A large machine builder fits AC servo motors to feed axes, indexing tables and winders, and needs one in the 4.4 kW size. The motor drives a belt pulley or coupling directly and runs all day in reach of coolant and oil. It must fit mounting holes, plugs and drives that are already in the field. The builder reviews the supply contract every year against other motors that fit the same holes. So the motor must repeat from batch to batch, and its standard bought parts must have more than one source.

We will build 6,000 a year. We have machining, grinding, press work, winding, potting and electronics assembly in house. Our suppliers cover forging, plating, moulding, welding, every common casting method, extrusion, heat treatment, rubber, sheet metal and gears.

| Item | Target or limit |
|---|---|
| Rating | 4.4 kW, 28.4 N m at 1,500 rpm |
| Peak torque; top speed | 71.1 N m for 3 s; 3,000 rpm |
| Drive | three-phase, 200 V; 32.8 A rated, 84 A peak |
| Load at the shaft's end | 1,470 N radial, 490 N axial either way |
| Bearing life at that load, 1,500 rpm | at least 20,000 h |
| Position feedback | absolute, 20 bits a turn; turns counted on the drive's battery |
| Mounting | 180 mm square flange; pilot 114.3 mm, 0/-0.025, 3.2 mm high; four M12 on a 200 mm circle |
| Shaft | plain, 35 mm, +0.01/0; 76 mm usable, tip 79 mm from the mounting face |
| Receptacles | power MS3102E22-22P; encoder CM10-R10P |
| Length behind the mounting face | at most 205 mm |
| Height above the shaft's axis | at most 150 mm |
| Mass | at most 21 kg |
| Protection | IP67 with plugs mated, except at the shaft opening, which sees oil |
| Room temperature | up to 40 °C |

## Design

**What a pulley does to the bearings**

The worst steady load is 1,470 N at the shaft's tip, 79 mm in front of the mounting face. I put the bearing centres 17.5 and 134.5 mm behind that face, so the span is 117 mm and the overhang 96.5 mm. The front bearing carries 1,470 × 213.5 / 117 = 2,680 N and the rear one 1,470 × 96.5 / 117 = 1,210 N.

A 6209 in front (35.1 kN) lasts (35,100 / 2,680)³ million turns, or about 25,000 h at 1,500 rpm. Its 45 mm bore also passes clear over the 40 mm track of the shaft seal. Behind, a 6306 takes the thrust. With 490 N axial and 210 N from a preload spring, its equivalent load is 0.56 × 1,210 + 1.8 × 700 = 1.94 kN, which gives about 39,000 h. Both are standard sealed sizes with several makers.

The shaft is C45. Its weakest section is the 34.4 mm grinding relief at the end of the usable length. Bending there is 1,470 × 76 = 112 N m, or 28 MPa before the notch is counted.

**71 N m within 205 mm**

An induction motor needs no magnets, but 3% slip would lose 0.03 / 0.97 × 4,460 = 138 W in the rotor, whose heat leaves only through the air gap and the shaft, next to the encoder. I choose permanent magnets.

The flange limits the diameter. The stator is 164.1 mm across with a 106 mm bore and a 70 mm stack. The rotor is 104.6 mm across, which leaves 0.7 mm of air. Rated torque then asks for 28.4 / (2π × 0.0523² × 0.07) = 24 kPa of shear at the rotor's surface, and peak torque for 59 kPa. I estimate 31 N m at 32.8 A and 73 N m at 84 A with the magnets at 100 °C; a test bench must confirm both. At 0.945 N m/A, the voltage induced between lines at 3,000 rpm is 0.945 × 314 / √3 = 171 V, which stays under the supply.

A distributed winding would run smoothly, but each coil would bridge a pole, 2π × 63 / 8 = 49 mm. Rising at 45 degrees, its ends stand out 25 mm before the bundle's own thickness, against 15 mm for a coil on one tooth. Two such ends would use up the length still free. So there are twelve teeth with one coil each, and eight poles.

**Winding through the slot mouth**

Each coil has 68 turns of 1.2 mm wire. Four coils in parallel make a phase, so a wire carries 8.2 A, or 7.3 A/mm². Twelve coils of 14.2 m lose about 240 W at 120 °C. The slot mouth is 4.6 mm; with 0.25 mm of PET liner on each side, 4.1 mm remains for a 3.6 mm needle.

Moulded PPS insulators guide the wire over the stack's ends and, at the rear, carry a ring-shaped wiring board, into which all 24 coil ends are soldered. Filled epoxy then fixes the coils and carries their heat to the iron.

**A rotor that runs smoothly and stays together**

Twelve slots and eight poles cog 24 times a turn, every 15 degrees. I split the magnets into two rows, 7.5 degrees apart, so that the main ripple cancels. One lamination serves both rows when half of the sheets are turned over.

At 3,000 rpm a 44 g magnet pulls outwards with 0.044 × 0.049 × 314² = 213 N. Eight of them load the 0.3 × 35 mm of aramid band over their row with 8 × 213 / 2π = 271 N, or 26 MPa. The magnets are bonded as well.

The core is shrunk onto the shaft over retaining compound, without a key to unbalance it. If a punched bore strays and the shrink grip is lost, the compound sees only 71,100 / 22.5 / (π × 45 × 70) = 0.32 MPa at peak torque.

**A frame that grips while hot**

A die-cast frame would need about 1.5 degrees of draft, which over 89 mm adds 2.3 mm to the wall at one end. An extrusion has none, and it brings the bolt passages and screw ports with it. I use 6063-T6, sawn and bored, with a 4.5 mm wall round the stator.

Aluminium outgrows the core by 0.0019 mm a kelvin, so a plain 0.1 mm shrink fit would let go about 53 K above room temperature. The stator is therefore bonded in at 150 °C, where epoxy fills the 0.14 mm of play. Cold, the frame grips core and film with 0.24 mm, a mean hoop stress of 0.24 / 164 × 69,000 = 101 MPa. The frame's end registers are cut after this, held from the stator's bore, because the fit swells them.

The flange and rear bracket centre in those registers with between 0.02 mm of grip and 0.06 mm of play. Eight M8 screws at 5 kN clamp the front joint: 40,000 × 0.15 × 0.084 = 504 N m of friction, seven times the peak torque. Hot, the frame's growth adds roughly 6 kN to each long bolt; the rear casting bears 10 kN under a washer, so wider washers are needed.

**Which bearing locates the rotor**

Locating at the front is common, but here about 127 mm of aluminium would then lie between the located bearing and the encoder. Over 80 K it outgrows the steel shaft by 0.12 mm, nearly half of the 0.25 mm that the encoder's gap may move either way. I locate at the rear, 16 mm from the disc.

The front outer ring floats against a wave spring. Its flange is sand-cast iron, which grows with the ring; in aluminium the 85 mm seat would open by about another 0.08 mm over those 80 K. The die-cast A380 rear bracket gets a pressed steel liner for the same reason. A bolted retainer clamps the rear ring.

**Reading 20 bits**

The disc's finest track has 512 lines, so 20 bits need 1,048,576 / 512 = 2,048 steps within each line. Two more tracks, of 511 and 496 lines, tell which line it is. A 1:10 taper centres the disc's hub. The gap to the mask is 0.5 mm and may lie between 0.25 and 0.75 mm. The taper's fit takes 0.12 mm either way; the rear bearing's axial play and the base's height must be added before shims are ruled out. The motor is calibrated against a master encoder once it is closed.

**Water, oil and leads**

The two body O-rings have 2 mm cord in 1.5 mm grooves, and the cap's has 1.5 mm cord in 1.15 mm. Each receptacle has a gasket squeezed from 1 to 0.8 mm. All body screws stand outside the O-rings. An FKM lip seal faces the oil and is changed from outside.

Leads of 5.5 mm² run from the wiring board up into the power box. Their bows let the receptacle lift by 15 mm. The encoder's six wires are soldered into its board and held there by a dab of epoxy, because the plug that fits under the cap is one maker's type and is rated 105 °C, only 10 K above the cap. A loop makes each wire about 100 mm long, so the cap can lie beside the board meanwhile. No cable crosses to the rotor.

**What 6,000 a year justifies**

That volume pays for dies and moulds: progressive dies for the laminations, die casting for bracket and cap, moulding for the insulators and encoder base. Castings carry draft and machining stock, and in the flange the bearing seat and spigot are turned in one chucking, while the rear bracket's liner is bored true to the spigot after it is pressed in. The shaft is turned, hardened under the seal and ground.

**Building and opening it**

1. Wind and pot the stator, bond it into the frame, finish the frame's ends and screw on the flange.
2. Press the balanced rotor into the rear bracket's bearing on the bench and fit the circlip.
3. Guide rotor and bracket in from the rear on a jig, against the magnets' pull, and tighten the long bolts.
4. Fit the shaft seal, power receptacle and encoder, solder in the encoder's wires, close the cap, then calibrate.

The encoder is reached by four screws. Taking its board off needs a soldering iron, for the six wires as for the LED's two leads. New bearings mean jacking off the hub and calibrating again. A burnt stator is replaced together with its frame.

**Against the brief**

- Rated and peak torque, top speed, drive current: to be tested; estimates are 31 and 73 N m.
- Shaft loads: met; 28 MPa of bending at the weakest section, 32 MPa with peak torque added, and 96 MPa if the notch triples it, against about 200 MPa of fatigue strength for C45. The rear bearing is held both ways.
- Bearing life: 25,000 h of fatigue life at the worse bearing, but not yet shown as a whole: the grease's life at about 100 °C must be worked out and its type specified.
- Feedback: 20 bits by interpolation, to be tested; the drive's battery keeps the turn count. The interpolator, turn counter and serial link aren't in the model yet, and the builder must name the field drives' protocol.
- Mounting, shaft and receptacles: met as dimensioned; casting draft lets the flange's width run from 179.7 to 180.3 mm.
- Length: met, 184 of 205 mm. Height: met, 134 of 150 mm.
- Mass: met, specified at 19 of 21 kg. The pieces add up to about 18.5 kg without leads, solder and paint; the first motor must still be weighed.
- IP67: to be tested.
- Batch to batch: not shown; torque and cogging limits must be set and the first batches measured.
- More than one source: met for bearings, seals and screws. The disc, mask and magnets are made to drawing. A second maker of each receptacle must still be named. The encoder's wires are soldered to its board, so no one-maker plug is left inside. Its photo sensor is still open: an array for three such tracks isn't a standard type, so a second source must be found, or the board and mask laid out for another maker's array as well.
- 40 °C room: to be tested. I expect about 100 °C at the frame and 95 °C at the cap. That burns a hand at a touch, so wherever the motor can be reached the machine needs a ventilated guard. The guard takes some of the 30 K that the encoder's sensor and LED have in hand, so the heat test must be run with the guard on and a probe at the encoder's board.

Heat is the weak side. PET liners limit the winding to about 130 °C and must also survive the one bake at 150 °C, nitrile seals run near their limit, and the encoder's sensor and LED are rated 125 °C. Unless a baked sample and the heat test clear the liners, they must become aramid; the O-rings and gaskets must become FKM. There is no winding sensor, so overload protection rests on the drive, whose trip setting must still be checked. There is no brake either: without power the shaft holds nothing. The power receptacle has no pins left for one, so any axis that its load can move needs a spring-applied brake on the driven side of the belt or coupling, sized by the builder for the heaviest load. The model that follows shows the bare motor. Brake and guard belong to the machine, and no machine that needs them may run without them. The motor's manual must say so, and the builder has yet to confirm both; the rating label carries the hot-surface sign.

design.py (build123d, millimetres) builds the pieces and their assembly, and ends with product, the parts list, where each made piece names the folder of its shop programs. Its other words: bodies: what moves as one, the first standing still; joins: how the copies of a body hold; joints: a tree, each at 0 in the pose drawn; flexible: thin and springy; cables: drawn only; order: each copy with the way it comes from, and how far; show: about six seconds of the product at work; stands: false if it is held, hung or bolted down; mounted: what a wall, door or bench holds; in_place: wound, tied or threaded where it sits; yearly: how many are made in a year; spec: the ratings, loads, sizes and flows of such a product; drives: what moves each axis; tools: tool points with their payload; tolerances: datums, sizes and fits that matter, by piece. Part 1 of 2:

FILE: design.py
import math
from functools import cache

from build123d import *


# AC servo motor, 4.4 kW, 28.4 N m at 1500 rpm, with a 20-bit absolute encoder.
# Each piece has its z along the shaft, pointing to the rear, and its y up. Names that end in _AT are distances behind the mounting face.

# Mounting face and shaft end: 180 flange with a 114.3 pilot and four M12 bolts on a 200 circle
FLANGE, FLANGE_T, FLANGE_CORNER = 180, 18, 30
HALF = FLANGE / 2
PILOT_D, PILOT_H, PILOT_BAND = 114.3, 3.2, [-0.025, 0]
MOUNT_PCD, MOUNT_HOLE, MOUNT_SPOT, MOUNT_SPOT_DEEP = 200, 13.5, 25, 1.5
SHAFT_D, SHAFT_OUT, SHAFT_USABLE, SHAFT_BAND = 35, 79, 76, [0, 0.01]

# Frame: a barrel with two ribs on each side of the square
FRAME_AT, FRAME_L, BARREL_D = 22, 89, 173
RIB_W, RIB_OFF, RIB_EDGE, RIB_ROOT = 18, 45, 0.8, 1.5
BOLT_OUT = 82  # from the axis to the screws, along the ribs
LONG_BOLT_XY, FRONT_SCREW_XY = (RIB_OFF, BOLT_OUT), (BOLT_OUT, RIB_OFF)
QUARTERS = (0, 90, 180, 270)
FRONT_BORE, STATOR_SEAT, REAR_BORE, EXTRUDED_BORE = 163, 164, 168, 160
SPIGOT_L, SPIGOT_PLAY, GROOVE_FROM, GROOVE_W, GROOVE_DEEP, BODY_CORD = 6.5, 0.01, 2, 2.65, 1.5, 2
SPIGOT_BAND = [-0.01, 0.03]  # flange and bracket centre the rotor, so their spigots sit H7/js7 in the frame's registers, and the screws draw them home
RING_LEAD_IN, RING_STRETCH = 0.75, 3  # each mouth opens at 20 degrees to 0.5 more than its O-ring, which is 2% smaller than its groove
FRAME_TAP_DEEP = 20
LEAD_IN, RELIEF_W, RELIEF_DEEP = 0.5, 1.1, 0.3
CLEAR = {2.5: 2.9, 3: 3.4, 4: 4.5, 8: 9}
PITCH = {2.5: 0.45, 3: 0.5, 4: 0.7, 5: 0.8, 8: 1.25}
TAP_DRILL = {2.5: 2.05, 3: 2.5, 4: 3.3, 5: 4.2, 8: 6.8}
LABEL_AT, LABEL_L, LABEL_W, LABEL_T, LABEL_CORNER = 50.5, 38, 27, 0.2, 1  # printed with the rating and the hot-surface sign

# Front flange, sand-cast
SAND_STOCK, SAND_DRAFT, BARREL_BLEND = 2.5, 1, 2
NOTCH_W, NOTCH_OFF, NOTCH_DEEP, NOTCH_FLOOR, NOTCH_CORNER = 18, 46, 12, 74, 6.5
EDGE_BREAK, SPOT_BREAK_ARC = 0.5, 290  # on the cut edges that a fitter's hand meets
POCKET_R, POCKET_FLOOR, FRONT_BOSS_R, SAND_FILLET = 77, 6.5, 49, 3  # room for the coil ends
SEAL, SEAL_AT, SEAL_STOP_D = (40, 62, 7), -3, 56  # lip seal 40 x 62 x 7, fitted from outside with its lip to the machine's oil
SPRING_AT, SPRING_H, SPRING_OD, SPRING_ID, SPRING_T = 5.5, 2.5, 84.4, 74, 0.8
SPRING_WAVES, SPRING_BITE = 4, 0.2  # 4.1 high when free, and drawn only this far into each seat

# Bearings: bore, outside, width, inner ring's outside, outer ring's inside
# With 1470 N across the tip and 490 N along it, at 1500 rpm, ISO 281 gives 25,000 h in front and 39,000 h behind.
# The inner rings turn under the load, so their seats are k6, and the bearings have C3 clearance.
FRONT_BEARING, FRONT_BEARING_AT = (45, 85, 19, 57.6, 75.2), SPRING_AT + SPRING_H  # 6209, floating
REAR_BEARING, REAR_BEARING_AT = (30, 72, 19, 44.6, 62), 125  # 6306, locating
FRONT_SEAT_D, REAR_SEAT_D, BEARING_GRIP = 85.02, 72.01, 0.01  # the rear seat, 72 H6, is sized last: it is bored after the liner is pressed into the bracket
LINER_D, LINER_GRIP = 76, 0.1
# The retainer is screwed on from the motor's side while the bracket lies on the bench; later it shuts the leads' room off from the rotor.
RETAINER_D, RETAINER_HOLE, RETAINER_T, RETAINER_GAP = 100, 62, 5, 0.2  # the outer ring stands proud by the gap, so the retainer clamps it
LINER_L = REAR_BEARING[2] - RETAINER_GAP
CIRCLIP_T, CIRCLIP_GROOVE, CIRCLIP_SLOT = 1.5, 28.6, 1.6  # DIN 471, 30 x 1.5

# Rear bracket, die-cast; depths from its joint face. The dies' fillets under R1 are left out here and on the cap
BRACKET_AT = FRAME_AT + FRAME_L
DIE_STOCK, DIE_DRAFT, CORE_DRAFT = 0.6, 1.5, 3
PLATE_T, EAR_T, BAR_W = 5, 13.5, 62.5
BRACKET_L, CONE_R, CONE_EDGE = 35, (85, 81.5), 1.5
FINS, FIN_PITCH, FIN_T, FIN_CREST_R, FIN_FLOOR_R = 15, 7, (3.6, 2), (86.2, 84.5), (84.8, 77.5)
FIN_SIDES = (0, 180, 270)
SEAT_L, SEAT_R = 46, 45
LUG_SCREW_XY, LUG_X, LUG_Y, LUG_CORNER = (27, 41), (18, 31), (27, 45), 3.5
BOX_W, BOX_L, BOX_TOP, BOX_CHIN, BOX_CORNER, BOX_DRAFT = 43, 41.4, 112, 90.5, 2.5, 1
BRACKET_WALL, ROOM_R, REAR_BOSS_R, BOSS_FACE = 4, 80.7, 41.6, REAR_BEARING_AT + RETAINER_GAP - BRACKET_AT
SHOULDER = BOSS_FACE + LINER_L
FLOOR_T, SHOULDER_HOLE, SHOULDER_RELIEF, WELL_D = 5, 46, 1, 78  # the rear bearing is pressed onto the shaft, and its circlip fitted, through the hole
ENCODER_FLOOR = SHOULDER + FLOOR_T
LOBE_R, LOBE_D, LOBE_BORE, LOBE_PIN, LOBE_TAP_AT, LOBE_TAP_DEEP, RETAINER_ANGLES = 43, 9, 5, 3.2, BOSS_FACE + 6.5, 9, QUARTERS
ENCODER_SCREW_R, ENCODER_ANGLES = 33.5, (60, 180, 300)
WEB_ANGLES, WEB_T, WEB_FROM = (20, 195, 250, 290, 340), 2.5, 27  # none stands where the leads run
EAR_CORE_XY, EAR_CORE_D, EAR_CORE_TO = (48, 73.6), 5, 10.5
LUG_CORE_R, LUG_CORE_ACROSS, LUG_CORE_TO = (42.8, 46.2), (-5, 6.5), 42.5
EARTH_XY, EARTH_FACE, EARTH_BOSS_D, EARTH_SPOT, EARTH_TAP_DEEP = (-58, -15.5), 21, 9, 12, 8.5
BOX_HOLE, BOX_HOLE_CORNER, M3_TAP_DEEP = 36, 14.2, 8.5
CAP_RING, CAP_GROOVE_W, CAP_GROOVE_DEEP = (82, 1.5), 2, 1.15

# Encoder cap, die-cast; depths from its joint face
CAP_AT, CAP_L, CAP_R, CAP_EDGE, CAP_FLANGE_T = BRACKET_AT + SEAT_L, 27, (40, 39.3), 2, 4.5
PAD_W, PAD_TOP, PAD_BLEND = 22.5, 48.8, 3
CAP_SPIGOT_L, CAP_SPIGOT_PLAY, CAP_ROOM_R, CAP_END_T, PAD_HOLE, PAD_TAP_DEEP = 2.5, 0.08, 37, 2.5, 12.6, 6.5
PAD_POCKET, SIGNAL_GASKET_D, SIGNAL_GASKET_HOLE = 18, 17.4, 13.4  # the gasket lies in a pocket, so the flange seats on metal
SHIELD_XY, SHIELD_FACE, SHIELD_TAP_DEEP = (-20, 20), 15.5, 7.5  # a boss that earths the encoder cable's shield

# Receptacles; heights from the underside of their flanges
GASKET_T, GASKET_SQUEEZED, GASKET_HOLE, GASKET_CORNER = 1, 0.8, 32, 3
POWER_AT, POWER_FLANGE, POWER_FLANGE_T, POWER_HOLES, POWER_H = 132, 41.3, 2.4, 31.75, 21.2  # MS3102 22-22P
POWER_THREAD_D, POWER_THREAD_P, POWER_THREADS, POWER_BORE = 34.9, 1.41, 10, 29.5  # 1 3/8-18 UNEF
POWER_PIN_D, POWER_PIN_OFF = 3.6, 5
POWER_TAIL_D, POWER_TAIL_L, POWER_CUP_L = 31, 8, 15  # the pins are crimped to the leads, and snap into the keyed insert from below
SIGNAL_AT, SIGNAL_FLANGE, SIGNAL_FLANGE_T, SIGNAL_HOLES, SIGNAL_H = 168, 20.6, 2.5, 15.6, 9.5  # CM10-R10P
SIGNAL_D, SIGNAL_BORE = 13.6, 11
SIGNAL_TAIL_D, SIGNAL_TAIL_L, SIGNAL_CUP_L, SIGNAL_PIN_D, SIGNAL_PITCH = 12, 5, 8, 1, 2.2

# Stator: twelve teeth with one coil on each, potted in resin
# Both cores are stacked to their length within 0.25, with a sheet more or less as the gauge asks, and baked under a press. The stator ends 2 short of the bracket.
STACK_AT, SHEET, SHEETS = 32.5, 0.5, 140
STACK_L = SHEET * SHEETS
# The frame is shrunk on and bonded hot. It outgrows the core by 0.0019 a kelvin, so at 150 C the seat has 0.14 of play, which filled class H epoxy takes up and sets in.
# Cold, the frame grips core and film with 0.24. The film stays pressed up to 150 C, and at 110 C friction alone carries seven times the peak torque.
# The fit swells the frame, so its registers and joint faces keep stock and get their last cut afterwards, held by the stator's bore. The film is not drawn
STATOR_GRIP, GLUE_GROOVES = 0.1, (0, 17, 34, 51)  # from the shoulder: the grooves feed the film, and the first is also the shoulder's relief
STATOR_D, STATOR_BORE, TEETH, TOOTH_W, SHOE_R, YOKE_R, SLOT_MOUTH, PUNCH_CORNER = STATOR_SEAT + STATOR_GRIP, 106, 12, 15, 55, 71.5, 4.6, 0.3
TOOTH_ANGLES, SLOT_ANGLES = ([(k + step) * 360 / TEETH for k in range(TEETH)] for step in (0.5, 0))
GUIDE_D, GUIDE_ANGLE = 3, 285  # a groove in the rim: a bar in it clocks the stator as it drops into the frame
# One sheet of paper lines each slot. Its cuffs stand out of both ends, and its lips line the mouth, so 3 of creepage lie between wire and iron.
PAPER_T, CUFF, LIP_R = 0.25, 3, 53.2
INSULATOR_PLAY, SADDLE_EDGE, SADDLE_WALL, PEG_R, PEG_D, PEG_L = 0.05, 2, 1.8, 74, 2.5, 3
INSULATOR_FILLET = 0.7  # half the cheeks' wall; the liners' cuffs and the first turn of wire pass clear of it
SADDLE_T, CHEEK_T, CHEEK_H, CHEEK_LEAN, CHEEK_HALF = CUFF + SADDLE_EDGE, 1.6, 15, 0.2, (11.6, 16.5)
# 68 turns in nested layers, which cross at the front end. A 3.6 needle has 4.1 between the lips and 4.3 between two coils.
WIRE_D, WIRE_PITCH, COIL_LAYERS, NEEDLE_LANE = 1.2, 1.27, (12, 12, 12, 12, 10, 6, 4), 4.3
STAR_R, PHASE_R, TAIL_OUT = 58, 68.5, 1.2
WIRING_AT, WIRING_D, WIRING_BORE, WIRING_T = STACK_AT + STACK_L + CHEEK_H, 147, 109, 2
TAIL_HOLE, LEAD_HOLE, LEAD_RING, LEAD_PLACES = 1.4, 3.4, 1.1, {"U": (68.5, 117), "V": (68.5, 63), "W": (59, 55)}  # radius and angle: over the valleys between the coils
# The resin fills the slots and takes in coils, board and the leads' roots. At rated current the winding runs about 20 K over the iron.
RESIN_R, RESIN_COVER = 75.5, (1.5, 2.5)  # over the front cheeks and over the board
ROUTED_EDGE, JOINT_ROOM = 0.15, 5.8  # the resin is drawn clear of the board's routed edges and the leads' solder joints
LEAD_D, LEAD_BEND = 4.1, 12.5  # 5.5 mm2 with 0.5 of fluoropolymer, 600 V, 200 C

# Rotor: eight poles in two rows, offset against cogging
POLES, ROW_OFFSET, CORE_FLAT_R, RIDGE_H, CORE_BORE = 8, 7.5, 46, 1, 45
MAGNET_W, MAGNET_T, MAGNET_EDGE, MAGNET_L, MAGNET_PLAY = 35, 6, 2.4, 34.6, 0.1
BAND_T = 0.3
END_PLATE_D, END_PLATE_T = 102, 2.5
BALANCE_PCD, BALANCE_D = 66, 10  # a hole under each pole runs through core and plates: the jig clocks them by it, and 15 mm of putty in it gives 78 g mm
CORE_GRIP = 0.05  # a bonded shrink fit: retaining compound for 180 C takes up what the punched bore strays, and no key unbalances the rotor
TRACK_TO, COLLAR_D, NECK_D, NECK_AT = 7, 52, 38, 106.5
STUB_D, STUB_TAPER, STUB_AT, SHAFT_END_AT, STUB_TAP_DEEP = 10, 0.1, 148, 158, 10  # a 1:10 taper centres the encoder's hub
CENTRE_D, END_CHAMFER = 6, 1

# Encoder
# The disc is centred on the hub's taper by its own track, under a microscope, within 0.003, and bonded. The mask is bonded likewise, in a jig that holds the board by its peg holes.
# The hub goes on at any angle: the closed motor is run against a master encoder, and its controller stores the magnets' zero, the tracks' phases and a table of the error left.
BASE_AT, BASE_D, BASE_H, BASE_WALL, BASE_DRAFT, BASE_HOLE = BRACKET_AT + ENCODER_FLOOR, 58, 14, 2, 1, 18
BASE_PILOT_GRIP, BASE_PILOT_L, BASE_EAR_W, BASE_EAR_T = 0.08, 2, 7, 3.5  # the pilot is a thin lip that sits without play
WINDOW_W, WINDOW_H = 20, 5  # a feeler reaches the gap between disc and mask
POST_R, POST_D, POST_HOLE, POST_HOLE_DEEP, POST_ANGLES = 25.5, 5, 1.85, 9, (30, 150, 270)
DOWEL_D, DOWEL_PLAY, DOWEL_H, DOWEL_RIB, DOWEL_ANGLES = 2, 0.05, 2.2, 3, (0, 180)  # two moulded pegs locate the board
HUB_AT, HUB_D, HUB_L, HUB_FLOOR, HUB_FLANGE_D, HUB_FLANGE_T = 151, 16, 11, 8, 24, 1.5
HUB_BAND = [-0.012, 0.003]  # the taper sets the disc's gap, so its bore is matched to the shaft's h6 cone
JACK_THREAD = 5  # the hub's screw passes through it; an M5 screw jacks the hub off
DISC_AT, DISC_D, DISC_T, DISC_PLAY = 160, 44, 1, 0.2
TRACK_R, MASK_GAP, MASK_T, MASK_W, SENSOR_W = 17, 0.5, 0.5, 5, 4  # the light is parallel, so the gap may lie from 0.25 to 0.75 and needs no shim
LED_D, LED_H, LED_CUP_H, LED_LEAD, LED_LEAD_R, LED_PITCH, LED_HOLE = 4.7, 6.5, 5, 0.45, 24.5, 2.54, 0.9
BOARD_AT, BOARD_T, BOARD_HOLE, BOARD_SCREW_HOLE = BASE_AT + BASE_H, 1.6, 9, 2.4
HARNESS_Y, HARNESS_WAYS, HARNESS_PITCH, HARNESS_HOLE = -14, 6, 2, 0.7  # the wires are soldered in from behind, and their ends stay within the board, clear of the disc
HARNESS_D, HARNESS_BEND, HARNESS_LOOP = 0.9, 2.9, 17

# Screws: diameter and length. The M8 are drawn to 5 kN (9 N m), which is half of what the die casting bears under their washers.
LONG_BOLT, FRONT_SCREW, RETAINER_SCREW, HUB_SCREW, BASE_SCREW, CAP_SCREW = (8, 120), (8, 30), (4, 20), (4, 12), (3, 8), (3, 12)
POWER_SCREW, SIGNAL_SCREW, EARTH_SCREW, BOARD_SCREW = (3, 10), (2.5, 8), (4, 8), (2.2, 9.5)
CAP_HEADS = {3: (5.5, 2.5), 4: (7, 3), 8: (13, 6)}  # ISO 4762: head and key
PAN_HEADS = {2.2: (4.2, 1.8), 2.5: (5, 2.1), 3: (5.6, 2.4), 4: (8, 3.1)}  # ISO 7045: head's diameter and height
WASHER_D, WASHER_T, SMALL_WASHER_D, SMALL_WASHER_T = 12.7, 2, 7, 1.2  # DIN 7980, M8 and M4
TERMINAL_T, TERMINAL_BARREL, TERMINAL_CRIMP, TERMINAL_REACH = 1, 5.6, 13, 21.8
TAG_T, TAG_RING, TAG_HOLE, TAG_W, TAG_EYE, TAG_EYE_D = 0.3, 7, 4.3, 3.5, 12.25, 1.6

ON_BASE = (Align.CENTER, Align.CENTER, Align.MIN)


def lean(depth, degrees):
    return depth * math.tan(math.radians(degrees))


def polar(r, degrees):
    return r * math.cos(math.radians(degrees)), r * math.sin(math.radians(degrees))


def turned(xy, degrees):
    return polar(math.hypot(*xy), math.degrees(math.atan2(xy[1], xy[0])) + degrees)


def pinwheel(xy):
    return [turned(xy, a) for a in QUARTERS]


def square(pitch):
    return [(x * pitch / 2, y * pitch / 2) for x, y in ((1, 1), (-1, 1), (-1, -1), (1, -1))]


def outline(points, plane=Plane.XY):
    """A face through the points; a third number rounds that corner."""
    with BuildSketch(plane) as sketch:
        with BuildLine():
            Polyline(*[p[:2] for p in points], close=True)
        make_face()
        for x, y, *radius in points:
            if radius:
                fillet(sketch.vertices().sort_by_distance((x, y, 0))[0], radius[0])
    return sketch.sketch


def section(*points):
    """Half a section, as (radius, z), to be revolved."""
    return outline(points, Plane.XZ)


def pad(x, y, z, inset=0.0, corner=0.0):
    """A rectangle over the ranges x and y at the height z, drawn in by inset all round."""
    xs, ys = (x[0] + inset, x[1] - inset), (y[0] + inset, y[1] - inset)
    return outline([(xs[i], ys[j], *[corner] * bool(corner)) for i, j in ((0, 0), (1, 0), (1, 1), (0, 1))], Plane.XY.offset(z))


def block(x, y, z, draft, corner=0.0):
    """A block that narrows from z[0] to z[1] by the draft angle."""
    with BuildPart() as part:
        inset = lean(abs(z[1] - z[0]), draft)
        loft([pad(x, y, z[0], 0, corner), pad(x, y, z[1], inset, corner and corner - inset)], ruled=True)
    return part.part


def cone(r, z):
    """A cone from the radius r[0] at z[0] to r[1] at z[1]."""
    with BuildPart() as part:
        revolve(section((0, z[0]), (r[0], z[0]), (r[1], z[1]), (0, z[1])), Axis.Z)
    return part.part


def tapped(d, deep):
    """The room of a blind thread that runs from z = 0 down, with its core hole and the drill's point."""
    r, core = TAP_DRILL[d] / 2, drill_depth(d, deep)
    with BuildPart() as part:
        revolve(section((0, 0), (d / 2, 0), (d / 2, -deep), (r, -deep), (r, -core), (0, -core - lean(r, 20))), Axis.Z)
    return part.part


def peg(d, high):
    """A moulded locating peg with a lead-in, standing on z = 0."""
    with BuildPart() as part:
        revolve(section((0, 0), (d / 2, 0), (d / 2 - 0.02, high - LEAD_IN), (d / 2 - 0.3, high), (0, high)), Axis.Z)
    return part.part


def core_pin(drill, face, way):
    """The die's short pin that starts a drilled hole in the face at that z."""
    r = drill / 2 - 0.15
    return cone((r, r - lean(6 * r, 2)), (face, face + way * round(5.5 * r, 1)))


def drill_depth(d, deep):
    return deep + 2 * PITCH[d]


def spigot_profile(bore):
    """A spigot with its O-ring groove, as (radius, distance from the joint face), from its root to its tip."""
    r, floor = (bore - SPIGOT_PLAY) / 2, bore / 2 - GROOVE_DEEP
    return [(r, 0), (r, GROOVE_FROM), (floor, GROOVE_FROM), (floor, GROOVE_FROM + GROOVE_W), (r, GROOVE_FROM + GROOVE_W), (r, SPIGOT_L - LEAD_IN), (r - LEAD_IN, SPIGOT_L)]


RIB_SPANS = [(side * RIB_OFF - RIB_W / 2, side * RIB_OFF + RIB_W / 2) for side in (1, -1)]
MOUNT_HOLES = [polar(MOUNT_PCD / 2, a + 45) for a in QUARTERS]
LEAD_PADS = {phase: polar(*place) for phase, place in LEAD_PLACES.items()}
FACING_FRONT = Rot(180, 0, 0)
FACING_UP = Rot(-90, 0, 0)


# ---------------------------------------------------------------- housing


def flange_casting():
    """The front flange as it leaves the sand, parted at its front face."""
    front, nose, step, tip = -SAND_STOCK, -PILOT_H - SAND_STOCK, FRAME_AT + SAND_STOCK, FRAME_AT + SPIGOT_L + SAND_STOCK
    side = HALF + lean(FLANGE_T / 2 - front, SAND_DRAFT)
    core, seat = SEAL_STOP_D / 2 - SAND_STOCK, FRONT_SEAT_D / 2 - SAND_STOCK
    with BuildPart() as casting:
        add(block((-side, side), (-side, side), (front, FLANGE_T), SAND_DRAFT, FLANGE_CORNER))
        revolve(section((0, 0), (HALF - 1, 0), (HALF - 1, FLANGE_T), (BARREL_D / 2, FLANGE_T, BARREL_BLEND), (BARREL_D / 2 - lean(tip - FLANGE_T, SAND_DRAFT), tip), (0, tip)), Axis.Z)
        with PolarLocations(0, 4):
            for span in RIB_SPANS:  # the ribs start on the flange
                add(block(span, (RIB_OFF, side - lean(FLANGE_T - front, SAND_DRAFT)), (FLANGE_T, step), SAND_DRAFT))
        add(cone((PILOT_D / 2 + SAND_STOCK + 0.3, PILOT_D / 2 + SAND_STOCK), (front, nose)))
        slope = lean(tip - POCKET_FLOOR, 2)
        revolve(section((FRONT_BOSS_R, tip), (FRONT_BOSS_R + slope, POCKET_FLOOR, SAND_FILLET), (POCKET_R - slope, POCKET_FLOOR, SAND_FILLET), (POCKET_R, tip)), Axis.Z, mode=Mode.SUBTRACT)
        revolve(section((0, nose), (core, nose), (core - 0.4, front), (core, SPRING_AT + SAND_STOCK), (seat - slope, SPRING_AT + SAND_STOCK, SAND_FILLET), (seat, tip), (0, tip)), Axis.Z, mode=Mode.SUBTRACT)
    return casting.part


def flange_bore():
    """The seats of bearing, spring and seal as (radius, z), from the rear to the front."""
    tip, seat, stop, seal, floor = FRAME_AT + SPIGOT_L, FRONT_SEAT_D / 2, SEAL_STOP_D / 2, SEAL[1] / 2, SEAL_AT + SEAL[2]
    return [(seat + LEAD_IN, tip), (seat, tip - LEAD_IN), (seat, SPRING_AT), (stop, SPRING_AT), (stop, floor), (seal, floor), (seal, LEAD_IN - PILOT_H), (seal + LEAD_IN, -PILOT_H)]


PILOT_PROFILE = [(PILOT_D / 2 - LEAD_IN, -PILOT_H), (PILOT_D / 2, LEAD_IN - PILOT_H), (PILOT_D / 2, 0)]


def spot_break():
    """The chamfer on a spot face's rim, which stops short of the barrel."""
    r = MOUNT_SPOT / 2
    with BuildPart() as cut:
        revolve(section((r - EDGE_BREAK, 0), (r - EDGE_BREAK, -2 * EDGE_BREAK), (r + EDGE_BREAK, 0)), Axis.Z, SPOT_BREAK_ARC)
    return cut.part


def make_front_flange():
    far = FLANGE
    with BuildPart() as flange:
        add(flange_casting())
        spigot = [(r, FRAME_AT + z) for r, z in spigot_profile(FRONT_BORE)]
        revolve(section((far, FRAME_AT), *spigot, *flange_bore(), *PILOT_PROFILE, (far, 0), (far, -far), (0, -far), (0, far), (far, far)), Axis.Z, mode=Mode.SUBTRACT)
        with Locations(*[(x, y, FRAME_AT) for x, y in MOUNT_HOLES]):
            CounterBoreHole(MOUNT_HOLE / 2, MOUNT_SPOT / 2, FRAME_AT - FLANGE_T + MOUNT_SPOT_DEEP)
        with BuildSketch():  # notches that sink the front screws
            with PolarLocations(0, 4):
                add(pad((NOTCH_FLOOR, HALF + NOTCH_W), (NOTCH_OFF - NOTCH_W / 2, NOTCH_OFF + NOTCH_W / 2), 0, corner=NOTCH_CORNER))
        extrude(amount=NOTCH_DEEP, mode=Mode.SUBTRACT)
        with Locations(*pinwheel(FRONT_SCREW_XY)):
            Hole(CLEAR[8] / 2)
        with Locations(*pinwheel(LONG_BOLT_XY)):  # tapped through
            Hole(LONG_BOLT[0] / 2)
        mounting_face = [e for e in flange.edges().filter_by_position(Axis.Z, -0.01, 0.01) if e.position_at(0).length > NOTCH_FLOOR]
        on_sides = [e for e in flange.edges().filter_by_position(Axis.Z, 1, NOTCH_DEEP + 0.01) if max(map(abs, e.center())) > HALF - EDGE_BREAK]
        notch_mouths = [e for e in on_sides if e.bounding_box().max.Z < NOTCH_DEEP + 0.01]
        under_bolts = flange.edges().filter_by(GeomType.CIRCLE).filter_by(lambda e: abs(e.radius - MOUNT_HOLE / 2) < 0.01).group_by(Axis.Z)[-1]
        chamfer([*mounting_face, *notch_mouths, *under_bolts], EDGE_BREAK)
        with Locations(*[Pos(x, y, FLANGE_T) * Rot(0, 0, math.degrees(math.atan2(y, x)) - SPOT_BREAK_ARC / 2) for x, y in MOUNT_HOLES]):
            add(spot_break(), mode=Mode.SUBTRACT)
    return flange.part


def frame_section():
    """The extruded section, with a passage for each long bolt and a screw port for each front screw."""
    with BuildSketch() as sketch:
        Circle(BARREL_D / 2)
        with GridLocations(2 * RIB_OFF, 0, 2, 1):
            Rectangle(RIB_W, FLANGE)
        with GridLocations(0, 2 * RIB_OFF, 1, 2):
            Rectangle(FLANGE, RIB_W)
        on_barrel = lambda v: math.hypot(v.X, v.Y) < BARREL_D / 2 + 0.01
        tips = [v for v in sketch.vertices() if not on_barrel(v)]
        fillet([v for v in sketch.vertices() if on_barrel(v) and abs(v.Y) > 1], RIB_ROOT)
        fillet(tips, RIB_EDGE)
        Circle(EXTRUDED_BORE / 2, mode=Mode.SUBTRACT)
        with Locations(*pinwheel(LONG_BOLT_XY)):
            Circle(CLEAR[8] / 2, mode=Mode.SUBTRACT)
        with Locations(*pinwheel(FRONT_SCREW_XY)):
            Circle(TAP_DRILL[8] / 2, mode=Mode.SUBTRACT)
    return sketch.sketch


def frame_bore():
    """The bore as (radius, z), from the rear face to the front face; the stator stops on its shoulder."""
    stop, mouth = STACK_AT - FRAME_AT, STACK_AT + STACK_L - FRAME_AT
    return [(REAR_BORE / 2 + RING_LEAD_IN, FRAME_L), (REAR_BORE / 2, FRAME_L - GROOVE_FROM), (REAR_BORE / 2, mouth), (STATOR_SEAT / 2 + LEAD_IN, mouth), (STATOR_SEAT / 2, mouth - 1),
            (STATOR_SEAT / 2, stop), (FRONT_BORE / 2, stop), (FRONT_BORE / 2, GROOVE_FROM), (FRONT_BORE / 2 + RING_LEAD_IN, 0)]


def make_frame():
    with BuildPart() as frame:
        extrude(frame_section(), amount=FRAME_L)
        revolve(section((0, FRAME_L), *frame_bore(), (0, 0)), Axis.Z, mode=Mode.SUBTRACT)
        with Locations(*[(0, 0, STACK_AT - FRAME_AT + z) for z in GLUE_GROOVES]):
            Cylinder(STATOR_SEAT / 2 + RELIEF_DEEP, RELIEF_W, align=ON_BASE, mode=Mode.SUBTRACT)
        with Locations((0, 0, STACK_AT + STACK_L - FRAME_AT)):  # the rear register's last cut runs out here, clear of the stack
            Cylinder(REAR_BORE / 2 + RELIEF_DEEP, RELIEF_W, align=ON_BASE, mode=Mode.SUBTRACT)
        with Locations(*pinwheel(FRONT_SCREW_XY)):
            Cylinder(FRONT_SCREW[0] / 2, FRAME_TAP_DEEP, align=ON_BASE, mode=Mode.SUBTRACT)
    return frame.part


def cap_lugs(z):
    """The four screw lugs that bracket and cap share, narrowing from z[0] to z[1]."""
    with BuildPart() as lugs:
        with PolarLocations(0, 4):
            add(block(LUG_X, LUG_Y, z, DIE_DRAFT, LUG_CORNER))
    return lugs.part


@cache
def fin_bank():
    """One side's fins: tapered plates whose crests lie on a cone."""
    with BuildPart() as bank:
        with GridLocations(0, FIN_PITCH, 1, FINS):
            add(block((RIB_OFF, HALF), (-FIN_T[0] / 2, FIN_T[0] / 2), (PLATE_T, BRACKET_L), math.degrees(math.atan((FIN_T[0] - FIN_T[1]) / 2 / (BRACKET_L - PLATE_T)))))
        revolve(section((0, PLATE_T), (FIN_CREST_R[0], PLATE_T), (FIN_CREST_R[1], BRACKET_L, CONE_EDGE), (0, BRACKET_L)), Axis.Z, mode=Mode.INTERSECT)
    return bank.part


@cache
def fin_recess():
    """What one side's fins stand in."""
    with BuildPart() as recess:
        with Locations((HALF / 2 + RIB_W, 0, PLATE_T)):
            Box(HALF, (FINS - 1) * FIN_PITCH, BRACKET_L, align=ON_BASE)
        add(cone(FIN_FLOOR_R, (PLATE_T, BRACKET_L)), mode=Mode.SUBTRACT)
    return recess.part


BOX_MID = POWER_AT - BRACKET_AT
BOX_FRONT, BOX_REAR = BOX_MID - BOX_L / 2, BOX_MID + BOX_L / 2


def power_box():
    """The box under the power receptacle; behind the bracket its underside slopes back to the cone."""
    front, rear, top = BOX_W / 2, BOX_W / 2 - lean(BOX_L, BOX_DRAFT), BOX_TOP + DIE_STOCK
    foot = BOX_CHIN - (BOX_REAR - BRACKET_L)
    with BuildPart() as box:
        extrude(outline([(-front, BOX_FRONT, BOX_CORNER), (front, BOX_FRONT, BOX_CORNER), (rear, BOX_REAR, BOX_CORNER), (-rear, BOX_REAR, BOX_CORNER)], Plane.XZ), amount=2 * top, dir=(0, 1, 0))
        side = [(top + lean(BOX_L, BOX_DRAFT), 0), (top, BOX_REAR + 1), (BOX_CHIN + 1, BOX_REAR + 1), (foot, BRACKET_L), (foot - 10, BRACKET_L), (foot - 10, 0)]
        extrude(outline(side, Plane.YZ), amount=BOX_W, both=True, mode=Mode.INTERSECT)
    return box.part


@cache
def bracket_skin():
    """The rear bracket's outside as cast, still solid."""
    joint, seat, rim = -DIE_STOCK, SEAT_L + DIE_STOCK, REAR_BORE / 2 + DIE_STOCK
    with BuildPart() as skin:
        revolve(section((0, PLATE_T), (CONE_R[0], PLATE_T), (CONE_R[1], BRACKET_L, CONE_EDGE), (0, BRACKET_L)), Axis.Z)
        for side in FIN_SIDES:
            add(fin_recess(), rotation=(0, 0, side), mode=Mode.SUBTRACT)
            add(fin_bank(), rotation=(0, 0, side))
        add(cone((BARREL_D / 2, BARREL_D / 2 - lean(PLATE_T, DIE_DRAFT)), (joint, PLATE_T)))
        add(cone((rim + lean(SPIGOT_L, CORE_DRAFT), rim), (joint, joint - SPIGOT_L)))
        with PolarLocations(0, 4):  # a thick ear under each long bolt, a thin one over each screw port
            for span, thick in zip(RIB_SPANS, (EAR_T, PLATE_T)):
                add(block(span, (RIB_OFF, HALF), (joint, thick), DIE_DRAFT))
        add(block((-HALF, HALF), (-BAR_W / 2, BAR_W / 2), (joint, PLATE_T), DIE_DRAFT, 1))
        add(cone((SEAT_R + lean(SEAT_L - BRACKET_L, DIE_DRAFT), SEAT_R), (BRACKET_L, seat)))
        add(cap_lugs((BRACKET_L, seat)))
        add(power_box())
    return skin.part


@cache
def bracket_room():
    """The room on the motor's side, which leaves the bearing boss, its webs and the earth boss standing."""
    mouth, back, boss = -DIE_STOCK - SPIGOT_L, BRACKET_L - BRACKET_WALL, BOSS_FACE - DIE_STOCK
    bore, hole, slope = LINER_D / 2 - DIE_STOCK, SHOULDER_HOLE / 2 - DIE_STOCK, lean(REAR_BEARING[2], CORE_DRAFT)
    shoulder, relief, middle = SHOULDER - DIE_STOCK, REAR_BEARING[4] / 2 - DIE_STOCK, (SHOULDER + ENCODER_FLOOR) / 2
    with BuildPart() as room:
        revolve(section((0, mouth), (ROOM_R, mouth), (ROOM_R - 0.6, EAR_T), (ROOM_R - 5.5, back, 2), (REAR_BOSS_R + slope, back, 1), (REAR_BOSS_R, boss), (bore, boss), (bore - slope, shoulder, 1),
                        (relief, shoulder), (relief - SHOULDER_RELIEF, shoulder + SHOULDER_RELIEF), (hole, shoulder + SHOULDER_RELIEF), (hole - 0.3, middle), (0, middle)), Axis.Z)
        with Locations(*[polar(LOBE_R, a) for a in RETAINER_ANGLES]):
            add(cone((LOBE_D / 2, LOBE_D / 2 + lean(back - boss, DIE_DRAFT)), (boss, back)), mode=Mode.SUBTRACT)
            add(cone((LOBE_BORE / 2, LOBE_BORE / 2 - lean(LOBE_TAP_AT - boss, DIE_DRAFT)), (boss, LOBE_TAP_AT)))  # a stepped pin reaches the lobe's thick foot
            add(cone((LOBE_PIN / 2, LOBE_PIN / 2 - lean(back - LOBE_TAP_AT, DIE_DRAFT)), (LOBE_TAP_AT, back + 0.5)))
        with Locations(*[Rot(0, 0, a) for a in WEB_ANGLES]):
            add(block((REAR_BOSS_R - 1, ROOM_R), (-WEB_T / 2 - 0.5, WEB_T / 2 + 0.5), (back + 1, WEB_FROM), CORE_DRAFT), mode=Mode.SUBTRACT)
        with Locations(*pinwheel(EAR_CORE_XY)):  # the thick ears are cored out from this side
            add(cone((EAR_CORE_D / 2, EAR_CORE_D / 2 - lean(EAR_CORE_TO, DIE_DRAFT)), (-DIE_STOCK, EAR_CORE_TO)))
        with PolarLocations(0, 4, start_angle=math.degrees(math.atan2(*LUG_SCREW_XY[::-1]))):  # and so are the cap's lugs
            add(block(LUG_CORE_R, LUG_CORE_ACROSS, (back - 1, LUG_CORE_TO), DIE_DRAFT, 1.2))
        with Locations(EARTH_XY):
            add(cone((EARTH_BOSS_D / 2, EARTH_BOSS_D / 2 + lean(back - EARTH_FACE, CORE_DRAFT)), (EARTH_FACE - DIE_STOCK, back)), mode=Mode.SUBTRACT)
            add(core_pin(TAP_DRILL[4], EARTH_FACE - DIE_STOCK, 1))
    return room.part


def bracket_well():
    """The encoder's well and the cored holes, which the rear die forms."""
    hole, wall, top = SHOULDER_HOLE / 2 - DIE_STOCK, WELL_D / 2 - DIE_STOCK, SEAT_L + DIE_STOCK
    middle, floor, pin = (SHOULDER + ENCODER_FLOOR) / 2, ENCODER_FLOOR + DIE_STOCK, CLEAR[8] / 2 - 0.25
    with BuildPart() as well:
        revolve(section((0, middle), (hole - 0.3, middle), (hole, floor), (wall - lean(top - floor, CORE_DRAFT + 1), floor, 1), (wall, top), (0, top)), Axis.Z)
        with Locations(*pinwheel(LONG_BOLT_XY)):
            add(cone((pin, pin - lean(EAR_T, DIE_DRAFT)), (EAR_T, -DIE_STOCK)))
        with Locations(*pinwheel(LUG_SCREW_XY)):
            add(core_pin(TAP_DRILL[3], top, -1))
    return well.part


def box_room():
    """The way of the power leads, which a slide forms from above."""
    top, bottom, back = BOX_TOP + 2, ROOM_R - 10, BRACKET_L - BRACKET_WALL - 1
    chin, across = BOX_CHIN + BRACKET_WALL, (-BOX_HOLE / 2, BOX_HOLE / 2)
    with BuildPart() as room:
        with Locations(Pos(0, 0, BOX_MID) * FACING_UP):
            add(block(across, across, (top, bottom), BOX_DRAFT, BOX_HOLE_CORNER))
        extrude(outline([(top, 0), (top, BOX_REAR), (chin + 3, BOX_REAR - 3), (chin - 6, back), (bottom, back - 1), (bottom, 0)], Plane.YZ), amount=BOX_W, both=True, mode=Mode.INTERSECT)
    return room.part


@cache
def bracket_casting():
    with BuildPart() as casting:
        add(bracket_skin())
        for room in (bracket_room(), bracket_well(), box_room()):
            add(room, mode=Mode.SUBTRACT)
    return casting.part


BOSS_REACH = LOBE_R + LOBE_D / 2 + 1
LINER_BORE = [(LINER_D / 2 + LEAD_IN, BOSS_FACE), (LINER_D / 2, BOSS_FACE + LEAD_IN), (LINER_D / 2, SHOULDER), (REAR_BEARING[4] / 2, SHOULDER), (REAR_BEARING[4] / 2, SHOULDER + SHOULDER_RELIEF),
              (SHOULDER_HOLE / 2, SHOULDER + SHOULDER_RELIEF), (SHOULDER_HOLE / 2, ENCODER_FLOOR)]
WELL_BORE = [(WELL_D / 2 + LEAD_IN, SEAT_L), (WELL_D / 2, SEAT_L - LEAD_IN), (WELL_D / 2, ENCODER_FLOOR)]


def make_rear_bracket():
    far, lugs = FLANGE, SEAT_R + 15
    with BuildPart() as bracket:
        add(bracket_casting())
        spigot = [(r, -z) for r, z in spigot_profile(REAR_BORE)]
        revolve(section((far, 0), *spigot, (BOSS_REACH, -SPIGOT_L), (BOSS_REACH, BOSS_FACE), *LINER_BORE, *WELL_BORE[::-1], (lugs, SEAT_L), (lugs, far), (0, far), (0, -far), (far, -far)),
                Axis.Z, mode=Mode.SUBTRACT)
        with BuildSketch(Plane.XY.offset(SEAT_L)):  # groove for the cap's O-ring
            Circle(CAP_RING[0] / 2 + CAP_GROOVE_W)
            Circle(CAP_RING[0] / 2, mode=Mode.SUBTRACT)
        extrude(amount=-CAP_GROOVE_DEEP, mode=Mode.SUBTRACT)
        with Locations(*[(x, y, EAR_T) for x, y in pinwheel(LONG_BOLT_XY)]):
            Hole(CLEAR[8] / 2)
        with Locations(*[Pos(*polar(LOBE_R, a), LOBE_TAP_AT) * FACING_FRONT for a in RETAINER_ANGLES]):
            add(tapped(4, LOBE_TAP_DEEP), mode=Mode.SUBTRACT)
        with Locations(*[(*polar(ENCODER_SCREW_R, a), SHOULDER) for a in ENCODER_ANGLES]):
            Cylinder(BASE_SCREW[0] / 2, FLOOR_T, align=ON_BASE, mode=Mode.SUBTRACT)
        with Locations(*[(x, y, SEAT_L) for x, y in pinwheel(LUG_SCREW_XY)]):
            add(tapped(3, M3_TAP_DEEP), mode=Mode.SUBTRACT)
        with Locations(Pos(*EARTH_XY, EARTH_FACE) * FACING_FRONT):
            Cylinder(EARTH_SPOT / 2, 1, align=ON_BASE, mode=Mode.SUBTRACT)
            add(tapped(4, EARTH_TAP_DEEP), mode=Mode.SUBTRACT)
        with Locations(Pos(0, BOX_TOP, BOX_MID) * FACING_UP):
            Box(2 * BOX_W, 2 * BOX_L, BRACKET_WALL, align=ON_BASE, mode=Mode.SUBTRACT)
            with Locations(*square(POWER_HOLES)):
                add(tapped(3, M3_TAP_DEEP), mode=Mode.SUBTRACT)
    return bracket.part


PAD_MID = SIGNAL_AT - CAP_AT
PAD_END = PAD_MID + PAD_W / 2


def pad_section(z):
    """The pad under the encoder receptacle at that depth, with its sides blended into the barrel."""
    slope = lean(PAD_END - z, DIE_DRAFT)
    half, barrel = PAD_W / 2 + slope, CAP_R[1] + slope
    root, toe = ((x, math.sqrt(barrel**2 - x**2)) for x in (half, half + 2 * PAD_BLEND))
    side = [(toe[0], CAP_ROOM_R - 10), toe, (*root, PAD_BLEND), (half, PAD_TOP + DIE_STOCK + slope)]
    return outline([*side, *[(-x, *rest) for x, *rest in side[::-1]]], Plane.XY.offset(z))


def cap_skin():
    """The encoder cap's outside as cast, still solid."""
    joint, rim = -DIE_STOCK, WELL_D / 2 + DIE_STOCK
    with BuildPart() as skin:
        revolve(section((0, joint - CAP_SPIGOT_L), (rim, joint - CAP_SPIGOT_L), (rim + 0.3, joint), (SEAT_R, joint), (SEAT_R - 0.2, CAP_FLANGE_T - 0.5, 0.8), (CAP_R[0], CAP_FLANGE_T - 0.5, 1),
                        (CAP_R[1], CAP_L, CAP_EDGE), (0, CAP_L)), Axis.Z)
        add(cap_lugs((joint, CAP_FLANGE_T)))
        loft([pad_section(joint), pad_section(PAD_END)], ruled=True)
    return skin.part


def cap_room():
    mouth, end = -DIE_STOCK - CAP_SPIGOT_L, CAP_L - CAP_END_T
    with BuildPart() as room:
        revolve(section((0, mouth), (CAP_ROOM_R, mouth), (CAP_ROOM_R - lean(end - mouth, 2), end, 1.5), (0, end)), Axis.Z)
        with Locations(SHIELD_XY):
            add(cone((EARTH_BOSS_D / 2, EARTH_BOSS_D / 2 + lean(end - SHIELD_FACE, CORE_DRAFT)), (SHIELD_FACE - DIE_STOCK, end)), mode=Mode.SUBTRACT)
            add(core_pin(TAP_DRILL[4], SHIELD_FACE - DIE_STOCK, 1))
    return room.part


def pad_room():
    """The hole for the encoder receptacle, which a slide forms."""
    with BuildPart() as room:
        with Locations(Pos(0, 0, PAD_MID) * FACING_UP):
            add(cone((PAD_HOLE / 2 + 0.5, PAD_HOLE / 2 - 0.4), (PAD_TOP + 2, CAP_ROOM_R - 4)))
    return room.part


def cap_casting():
    with BuildPart() as casting:
        add(cap_skin())
        add(cap_room(), mode=Mode.SUBTRACT)
        add(pad_room(), mode=Mode.SUBTRACT)
    return casting.part


CAP_SPIGOT = [((WELL_D - CAP_SPIGOT_PLAY) / 2 - inset, z) for inset, z in ((LEAD_IN, -CAP_SPIGOT_L), (0, LEAD_IN - CAP_SPIGOT_L), (0, 0))]


def make_encoder_cap():
    with BuildPart() as cap:
        add(cap_casting())
        revolve(section((0, -CAP_SPIGOT_L), *CAP_SPIGOT, (HALF, 0), (HALF, -CAP_L), (0, -CAP_L)), Axis.Z, mode=Mode.SUBTRACT)
        with Locations(*pinwheel(LUG_SCREW_XY)):
            Hole(CLEAR[3] / 2)
        with Locations(Pos(*SHIELD_XY, SHIELD_FACE) * FACING_FRONT):
            Cylinder(EARTH_SPOT / 2, 1, align=ON_BASE, mode=Mode.SUBTRACT)
            add(tapped(4, SHIELD_TAP_DEEP), mode=Mode.SUBTRACT)
        with Locations(Pos(0, PAD_TOP, PAD_MID) * FACING_UP):
            Box(PAD_W + 4, 2 * PAD_W, CAP_END_T, align=ON_BASE, mode=Mode.SUBTRACT)
            Hole(PAD_POCKET / 2, GASKET_SQUEEZED)
            with Locations(*square(SIGNAL_HOLES)):
                add(tapped(2.5, PAD_TAP_DEEP), mode=Mode.SUBTRACT)
    return cap.part


def make_bearing_liner():
    bore, outside, width = REAR_SEAT_D / 2, (LINER_D + LINER_GRIP) / 2, LINER_L
    with BuildPart() as liner:
        revolve(section((bore + LEAD_IN, 0), (outside, 0), (outside, width - LEAD_IN), (outside - LEAD_IN, width), (bore + LEAD_IN, width), (bore, width - LEAD_IN), (bore, LEAD_IN)), Axis.Z)
    return liner.part


def make_bearing_retainer():
    with BuildPart() as retainer:
        Cylinder(RETAINER_D / 2, RETAINER_T, align=ON_BASE)
        Hole(RETAINER_HOLE / 2)
        with Locations(*[polar(LOBE_R, a) for a in RETAINER_ANGLES]):
            Hole(CLEAR[RETAINER_SCREW[0]] / 2)
    return retainer.part


def make_label():
    """The rating label, bent to the barrel; z points away from the axis."""
    r, sweep_angle = BARREL_D / 2, math.degrees(LABEL_W / (BARREL_D / 2))
    with BuildPart() as label:
        with BuildSketch(Plane.XZ):
            with Locations((0, -r)):
                Circle(r + LABEL_T)
                Circle(r, mode=Mode.SUBTRACT)
        extrude(amount=LABEL_L, both=True)
        with BuildSketch():
            RectangleRounded(2 * polar(r, sweep_angle / 2)[1], LABEL_L, LABEL_CORNER)
        extrude(amount=LABEL_W, both=True, mode=Mode.INTERSECT)
    return label.part


def make_power_gasket():
    with BuildPart() as gasket:
        with BuildSketch():
            RectangleRounded(POWER_FLANGE, POWER_FLANGE, GASKET_CORNER)
            Circle(GASKET_HOLE / 2, mode=Mode.SUBTRACT)
            with Locations(*square(POWER_HOLES)):
                Circle(CLEAR[3] / 2, mode=Mode.SUBTRACT)
        extrude(amount=GASKET_T)
    return gasket.part


def make_signal_gasket():
    with BuildPart() as gasket:
        Cylinder(SIGNAL_GASKET_D / 2, GASKET_T, align=ON_BASE)
        Hole(SIGNAL_GASKET_HOLE / 2)
    return gasket.part


# ---------------------------------------------------------------- stator


def slot_wall(start, inset=0.0):
    """The wall of the slot on +x, drawn in by inset, from x = start in its mouth round to the mouth's other side; each corner has its radius."""
    half, mouth, flank = 180 / TEETH, SLOT_MOUTH / 2 - inset, TOOTH_W / 2 + inset
    (cos, sin), shoe, yoke, hollow = polar(1, half), SHOE_R + inset, YOKE_R - inset, PUNCH_CORNER + PAPER_T - inset
    side = [(start, mouth, 0), ((shoe - mouth * sin) / cos, mouth, PUNCH_CORNER + inset), *[(*turned((r, -flank), half), hollow) for r in (shoe, yoke)]]
    return [*[(x, -y, r) for x, y, r in side], (yoke / cos, 0, hollow), *side[::-1]]


def slot_outline():
    """The slot's punch, which runs on into the bore."""
    return [(x, y, r or PUNCH_CORNER) for x, y, r in slot_wall(STATOR_BORE / 2 - 2)]


@cache
def stator_section():
    with BuildSketch() as sketch:
        Circle(STATOR_D / 2)
        Circle(STATOR_BORE / 2, mode=Mode.SUBTRACT)
        slot = outline(slot_outline())
        with PolarLocations(0, TEETH):
            add(slot, mode=Mode.SUBTRACT)
    return sketch.sketch


def make_stator_lamination():
    with BuildPart() as lamination:
        extrude(stator_section(), amount=SHEET)
        with Locations(*[polar(PEG_R, a) for a in TOOTH_ANGLES]):  # for the insulators' pegs; the stacking jig holds the sheets by these too
            Hole(PEG_D / 2 + INSULATOR_PLAY)
        with Locations(polar(STATOR_D / 2, GUIDE_ANGLE)):
            Hole(GUIDE_D / 2)
    return lamination.part


@cache
def make_slot_liner():
    """It lines the slot on +x; z = 0 is the stack's front face."""
    faces = [p if p[2] else p[:2] for p in (*slot_wall(LIP_R), *slot_wall(LIP_R, PAPER_T)[::-1])]
    with BuildPart() as liner:
        extrude(outline(faces, Plane.XY.offset(-CUFF)), amount=STACK_L + 2 * CUFF, dir=(0, 0, 1))
    return liner.part


CHEEKS = list(zip(((SHOE_R - CHEEK_T, SHOE_R), (YOKE_R, YOKE_R + CHEEK_T)), CHEEK_HALF))
PEG_FOOT = ((YOKE_R + CHEEK_T / 2, PEG_R + PEG_D / 2 + INSULATOR_PLAY), (-PEG_D, PEG_D))
FOOT_ROOT = ((YOKE_R + CHEEK_T / 2, YOKE_R + CHEEK_T + INSULATOR_FILLET), (-PEG_D - INSULATOR_FILLET, PEG_D + INSULATOR_FILLET))

def make_tooth_insulator():
    """It stands on the tooth on +x, whose end face is z = 0, between the cuffs of two liners."""
    flank, start, end = TOOTH_W / 2 - INSULATOR_PLAY, SHOE_R - CHEEK_T / 2, YOKE_R + CHEEK_T / 2
    top = flank - lean(SADDLE_T, 1)
    with BuildPart() as insulator:
        extrude(outline([(-flank, 0), (flank, 0), (top, SADDLE_T, SADDLE_EDGE), (-top, SADDLE_T, SADDLE_EDGE)], Plane.YZ.offset(start)), amount=end - start, dir=(1, 0, 0))
        for span, half in CHEEKS:  # they hold the coil's end, and the wiring board lies on them
            loft([pad(span, (-half, half), 0, INSULATOR_PLAY), pad(span, (-half, half), CHEEK_H, CHEEK_LEAN)], ruled=True)
        add(block(*PEG_FOOT, (0, CHEEK_T), 1))
        for face, half in ((SHOE_R, flank), (YOKE_R, flank), (YOKE_R + CHEEK_T, PEG_D)):  # where the saddle and the peg's foot meet the cheeks
            roots = insulator.edges().filter_by_position(Axis.X, face - CHEEK_LEAN, face + CHEEK_LEAN).filter_by_position(Axis.Y, -half, half)
            fillet(roots.filter_by_position(Axis.Z, CHEEK_LEAN, SADDLE_T + CHEEK_LEAN), INSULATOR_FILLET)
        for y in ((SADDLE_WALL - flank, -SADDLE_WALL / 3), (SADDLE_WALL / 3, flank - SADDLE_WALL)):  # the saddle is cored out on both sides of a rib
            add(block((SHOE_R, YOKE_R), y, (0, SADDLE_T - SADDLE_WALL), 2, 1), mode=Mode.SUBTRACT)
        fillet(insulator.edges().filter_by_position(Axis.Z, SADDLE_T - SADDLE_WALL - 0.01, SADDLE_T - SADDLE_WALL + 0.01), INSULATOR_FILLET)
        with Locations(Pos(PEG_R, 0) * FACING_FRONT):
            add(peg(PEG_D, PEG_L))
    return insulator.part


def coil_core(x):
    """What the first layer is wound round, at that x."""
    with BuildSketch(Plane.YZ.offset(x)) as core:
        RectangleRounded(TOOTH_W + 2 * PAPER_T, STACK_L + 2 * SADDLE_T, SADDLE_EDGE)
    return core.sketch


def winding(start, end, *corner):
    """The turns round the tooth on +x, from x = start to end; z = 0 is the middle of the stack."""
    half, inside = 180 / TEETH, TOOTH_W / 2 + PAPER_T
    top = inside + WIRE_PITCH + (len(COIL_LAYERS) - 1) * polar(WIRE_PITCH, 60)[1]
    lane = NEEDLE_LANE / 2 / polar(1, half)[0]
    with BuildPart() as turns:
        sweep(outline([(start, inside, *corner), (end, inside, *corner), (end, top), ((top + lane) / lean(1, half), top), (start, lean(start, half) - lane)]), path=coil_core(start).wire())
    return turns.part


@cache
def make_coil():
    """Both of its ends rise through the wiring board."""
    root = SADDLE_T + WIRE_PITCH
    with BuildPart() as coil:
        add(winding(SHOE_R + PAPER_T, YOKE_R - PAPER_T, PUNCH_CORNER))
        with Locations(*[(r, 0, STACK_L / 2 + root) for r in (STAR_R, PHASE_R)]):
            Cylinder(WIRE_D / 2, CHEEK_H + WIRING_T + TAIL_OUT - root, align=ON_BASE)
    return coil.part


def wound_tooth():
    """The room that a coil and its two insulators take in the resin."""
    with BuildPart() as room:
        add(winding(SHOE_R, YOKE_R))
        extrude(coil_core(SHOE_R), amount=YOKE_R - SHOE_R)
        for x, y, high in (*[(span, (-half, half), CHEEK_H) for span, half in CHEEKS], (*PEG_FOOT, CHEEK_T), (*FOOT_ROOT, CHEEK_T + INSULATOR_FILLET)):
            extrude(pad(x, y, 0), amount=STACK_L / 2 + high, both=True)
        with Locations(*[(r, 0) for r in (STAR_R, PHASE_R)]):
            Cylinder(WIRE_D / 2, STACK_L / 2 + CHEEK_H + WIRING_T + TAIL_OUT, align=ON_BASE)
    return room.part


RESIN_TO = WIRING_AT + WIRING_T + RESIN_COVER[1]


def make_stator_resin():
    """Poured under vacuum between a mandrel in the bore and a cup over each end; z = 0 is the stack's front face."""
    bore, front, rear, board = STATOR_BORE / 2, -CHEEK_H - RESIN_COVER[0], RESIN_TO - STACK_AT, WIRING_AT - STACK_AT
    with BuildPart() as resin:
        revolve(section((bore, front), (RESIN_R - LEAD_IN, front), (RESIN_R, front + LEAD_IN), (RESIN_R, rear - LEAD_IN), (RESIN_R - LEAD_IN, rear), (bore + 1, rear), (bore, rear - 1)), Axis.Z)
        extrude(stator_section(), amount=STACK_L, mode=Mode.SUBTRACT)
        with Locations(*[Rot(0, 0, a) for a in SLOT_ANGLES]):
            add(make_slot_liner(), mode=Mode.SUBTRACT)
        tooth = wound_tooth()
        with Locations(*[Pos(0, 0, STACK_L / 2) * Rot(0, 0, a) for a in TOOTH_ANGLES]):
            add(tooth, mode=Mode.SUBTRACT)
        inner, outer = WIRING_BORE / 2 - ROUTED_EDGE, WIRING_D / 2 + ROUTED_EDGE
        revolve(section((inner, board), (outer, board), (outer, board + WIRING_T), (inner, board + WIRING_T)), Axis.Z, mode=Mode.SUBTRACT)
        with Locations(*[(x, y, board + WIRING_T) for x, y in LEAD_PADS.values()]):
            Cylinder(LEAD_D / 2, RESIN_COVER[1], align=ON_BASE, mode=Mode.SUBTRACT)
            with Locations((0, 0, -WIRING_T / 2)):
                Box(JOINT_ROOM, JOINT_ROOM, WIRING_T + 2 * TAIL_OUT, mode=Mode.SUBTRACT)
    return resin.part


def make_wiring_board():
    with BuildPart() as board:
        with BuildSketch():
            Circle(WIRING_D / 2)
            Circle(WIRING_BORE / 2, mode=Mode.SUBTRACT)
            with Locations(*[polar(r, a) for r in (STAR_R, PHASE_R) for a in TOOTH_ANGLES]):
                Circle(TAIL_HOLE / 2, mode=Mode.SUBTRACT)
            with Locations(*LEAD_PADS.values()):
                Circle(LEAD_HOLE / 2, mode=Mode.SUBTRACT)
        extrude(amount=WIRING_T)
    return board.part


# ---------------------------------------------------------------- rotor but for the shaft's end

COLLAR_AT, CORE_AT = FRONT_BEARING_AT + FRONT_BEARING[2], STACK_AT - END_PLATE_T
CIRCLIP_AT = REAR_BEARING_AT + REAR_BEARING[2]
SHAFT_STEPS = [  # diameter, from, to; the front bearing passes clear over the seal's track
    (SHAFT_D, -SHAFT_OUT, SHAFT_USABLE - SHAFT_OUT),
    (SEAL[0], SHAFT_USABLE - SHAFT_OUT, TRACK_TO),
    (FRONT_BEARING[0] + BEARING_GRIP, TRACK_TO, COLLAR_AT),
    (COLLAR_D, COLLAR_AT, CORE_AT),
    (CORE_BORE + CORE_GRIP, CORE_AT, NECK_AT),
    (NECK_D, NECK_AT, REAR_BEARING_AT),
    (REAR_BEARING[0] + BEARING_GRIP, REAR_BEARING_AT, STUB_AT),
]
SHAFT_GROOVES = [  # diameter, from, width: a relief for the wheel at each ground shoulder, and the circlip's groove
    (SHAFT_D - 2 * RELIEF_DEEP, SHAFT_USABLE - SHAFT_OUT - RELIEF_W, RELIEF_W),
    (SEAL[0] - 2 * RELIEF_DEEP, TRACK_TO - RELIEF_W, RELIEF_W),
    (FRONT_BEARING[0] - 2 * RELIEF_DEEP, COLLAR_AT - RELIEF_W, RELIEF_W),
    (CORE_BORE - 2 * RELIEF_DEEP, CORE_AT, RELIEF_W),
    (REAR_BEARING[0] - 2 * RELIEF_DEEP, REAR_BEARING_AT, RELIEF_W),
    (STUB_D - 2 * RELIEF_DEEP, STUB_AT, RELIEF_W),
    (CIRCLIP_GROOVE, CIRCLIP_AT, CIRCLIP_SLOT),
]


def stub_r(z):
    """The taper's radius so far behind the mounting face."""
    return (STUB_D - STUB_TAPER * (z - STUB_AT)) / 2


def shaft_profile():
    """The outside as (radius, z) from tip to rear end, with a lead-in on each step."""
    points = []
    for k, (d, start, end) in enumerate(SHAFT_STEPS):
        r, edge = d / 2, END_CHAMFER if k < 2 else LEAD_IN
        points += [(r - edge, start), (r, start + edge)] if start <= COLLAR_AT else [(r, start)]
        points += [(r, end - edge), (r - edge, end)] if start >= COLLAR_AT else [(r, end)]
    end = SHAFT_END_AT - LEAD_IN
    return [*points, (stub_r(STUB_AT), STUB_AT), (stub_r(end), end), (stub_r(end) - LEAD_IN, SHAFT_END_AT)]
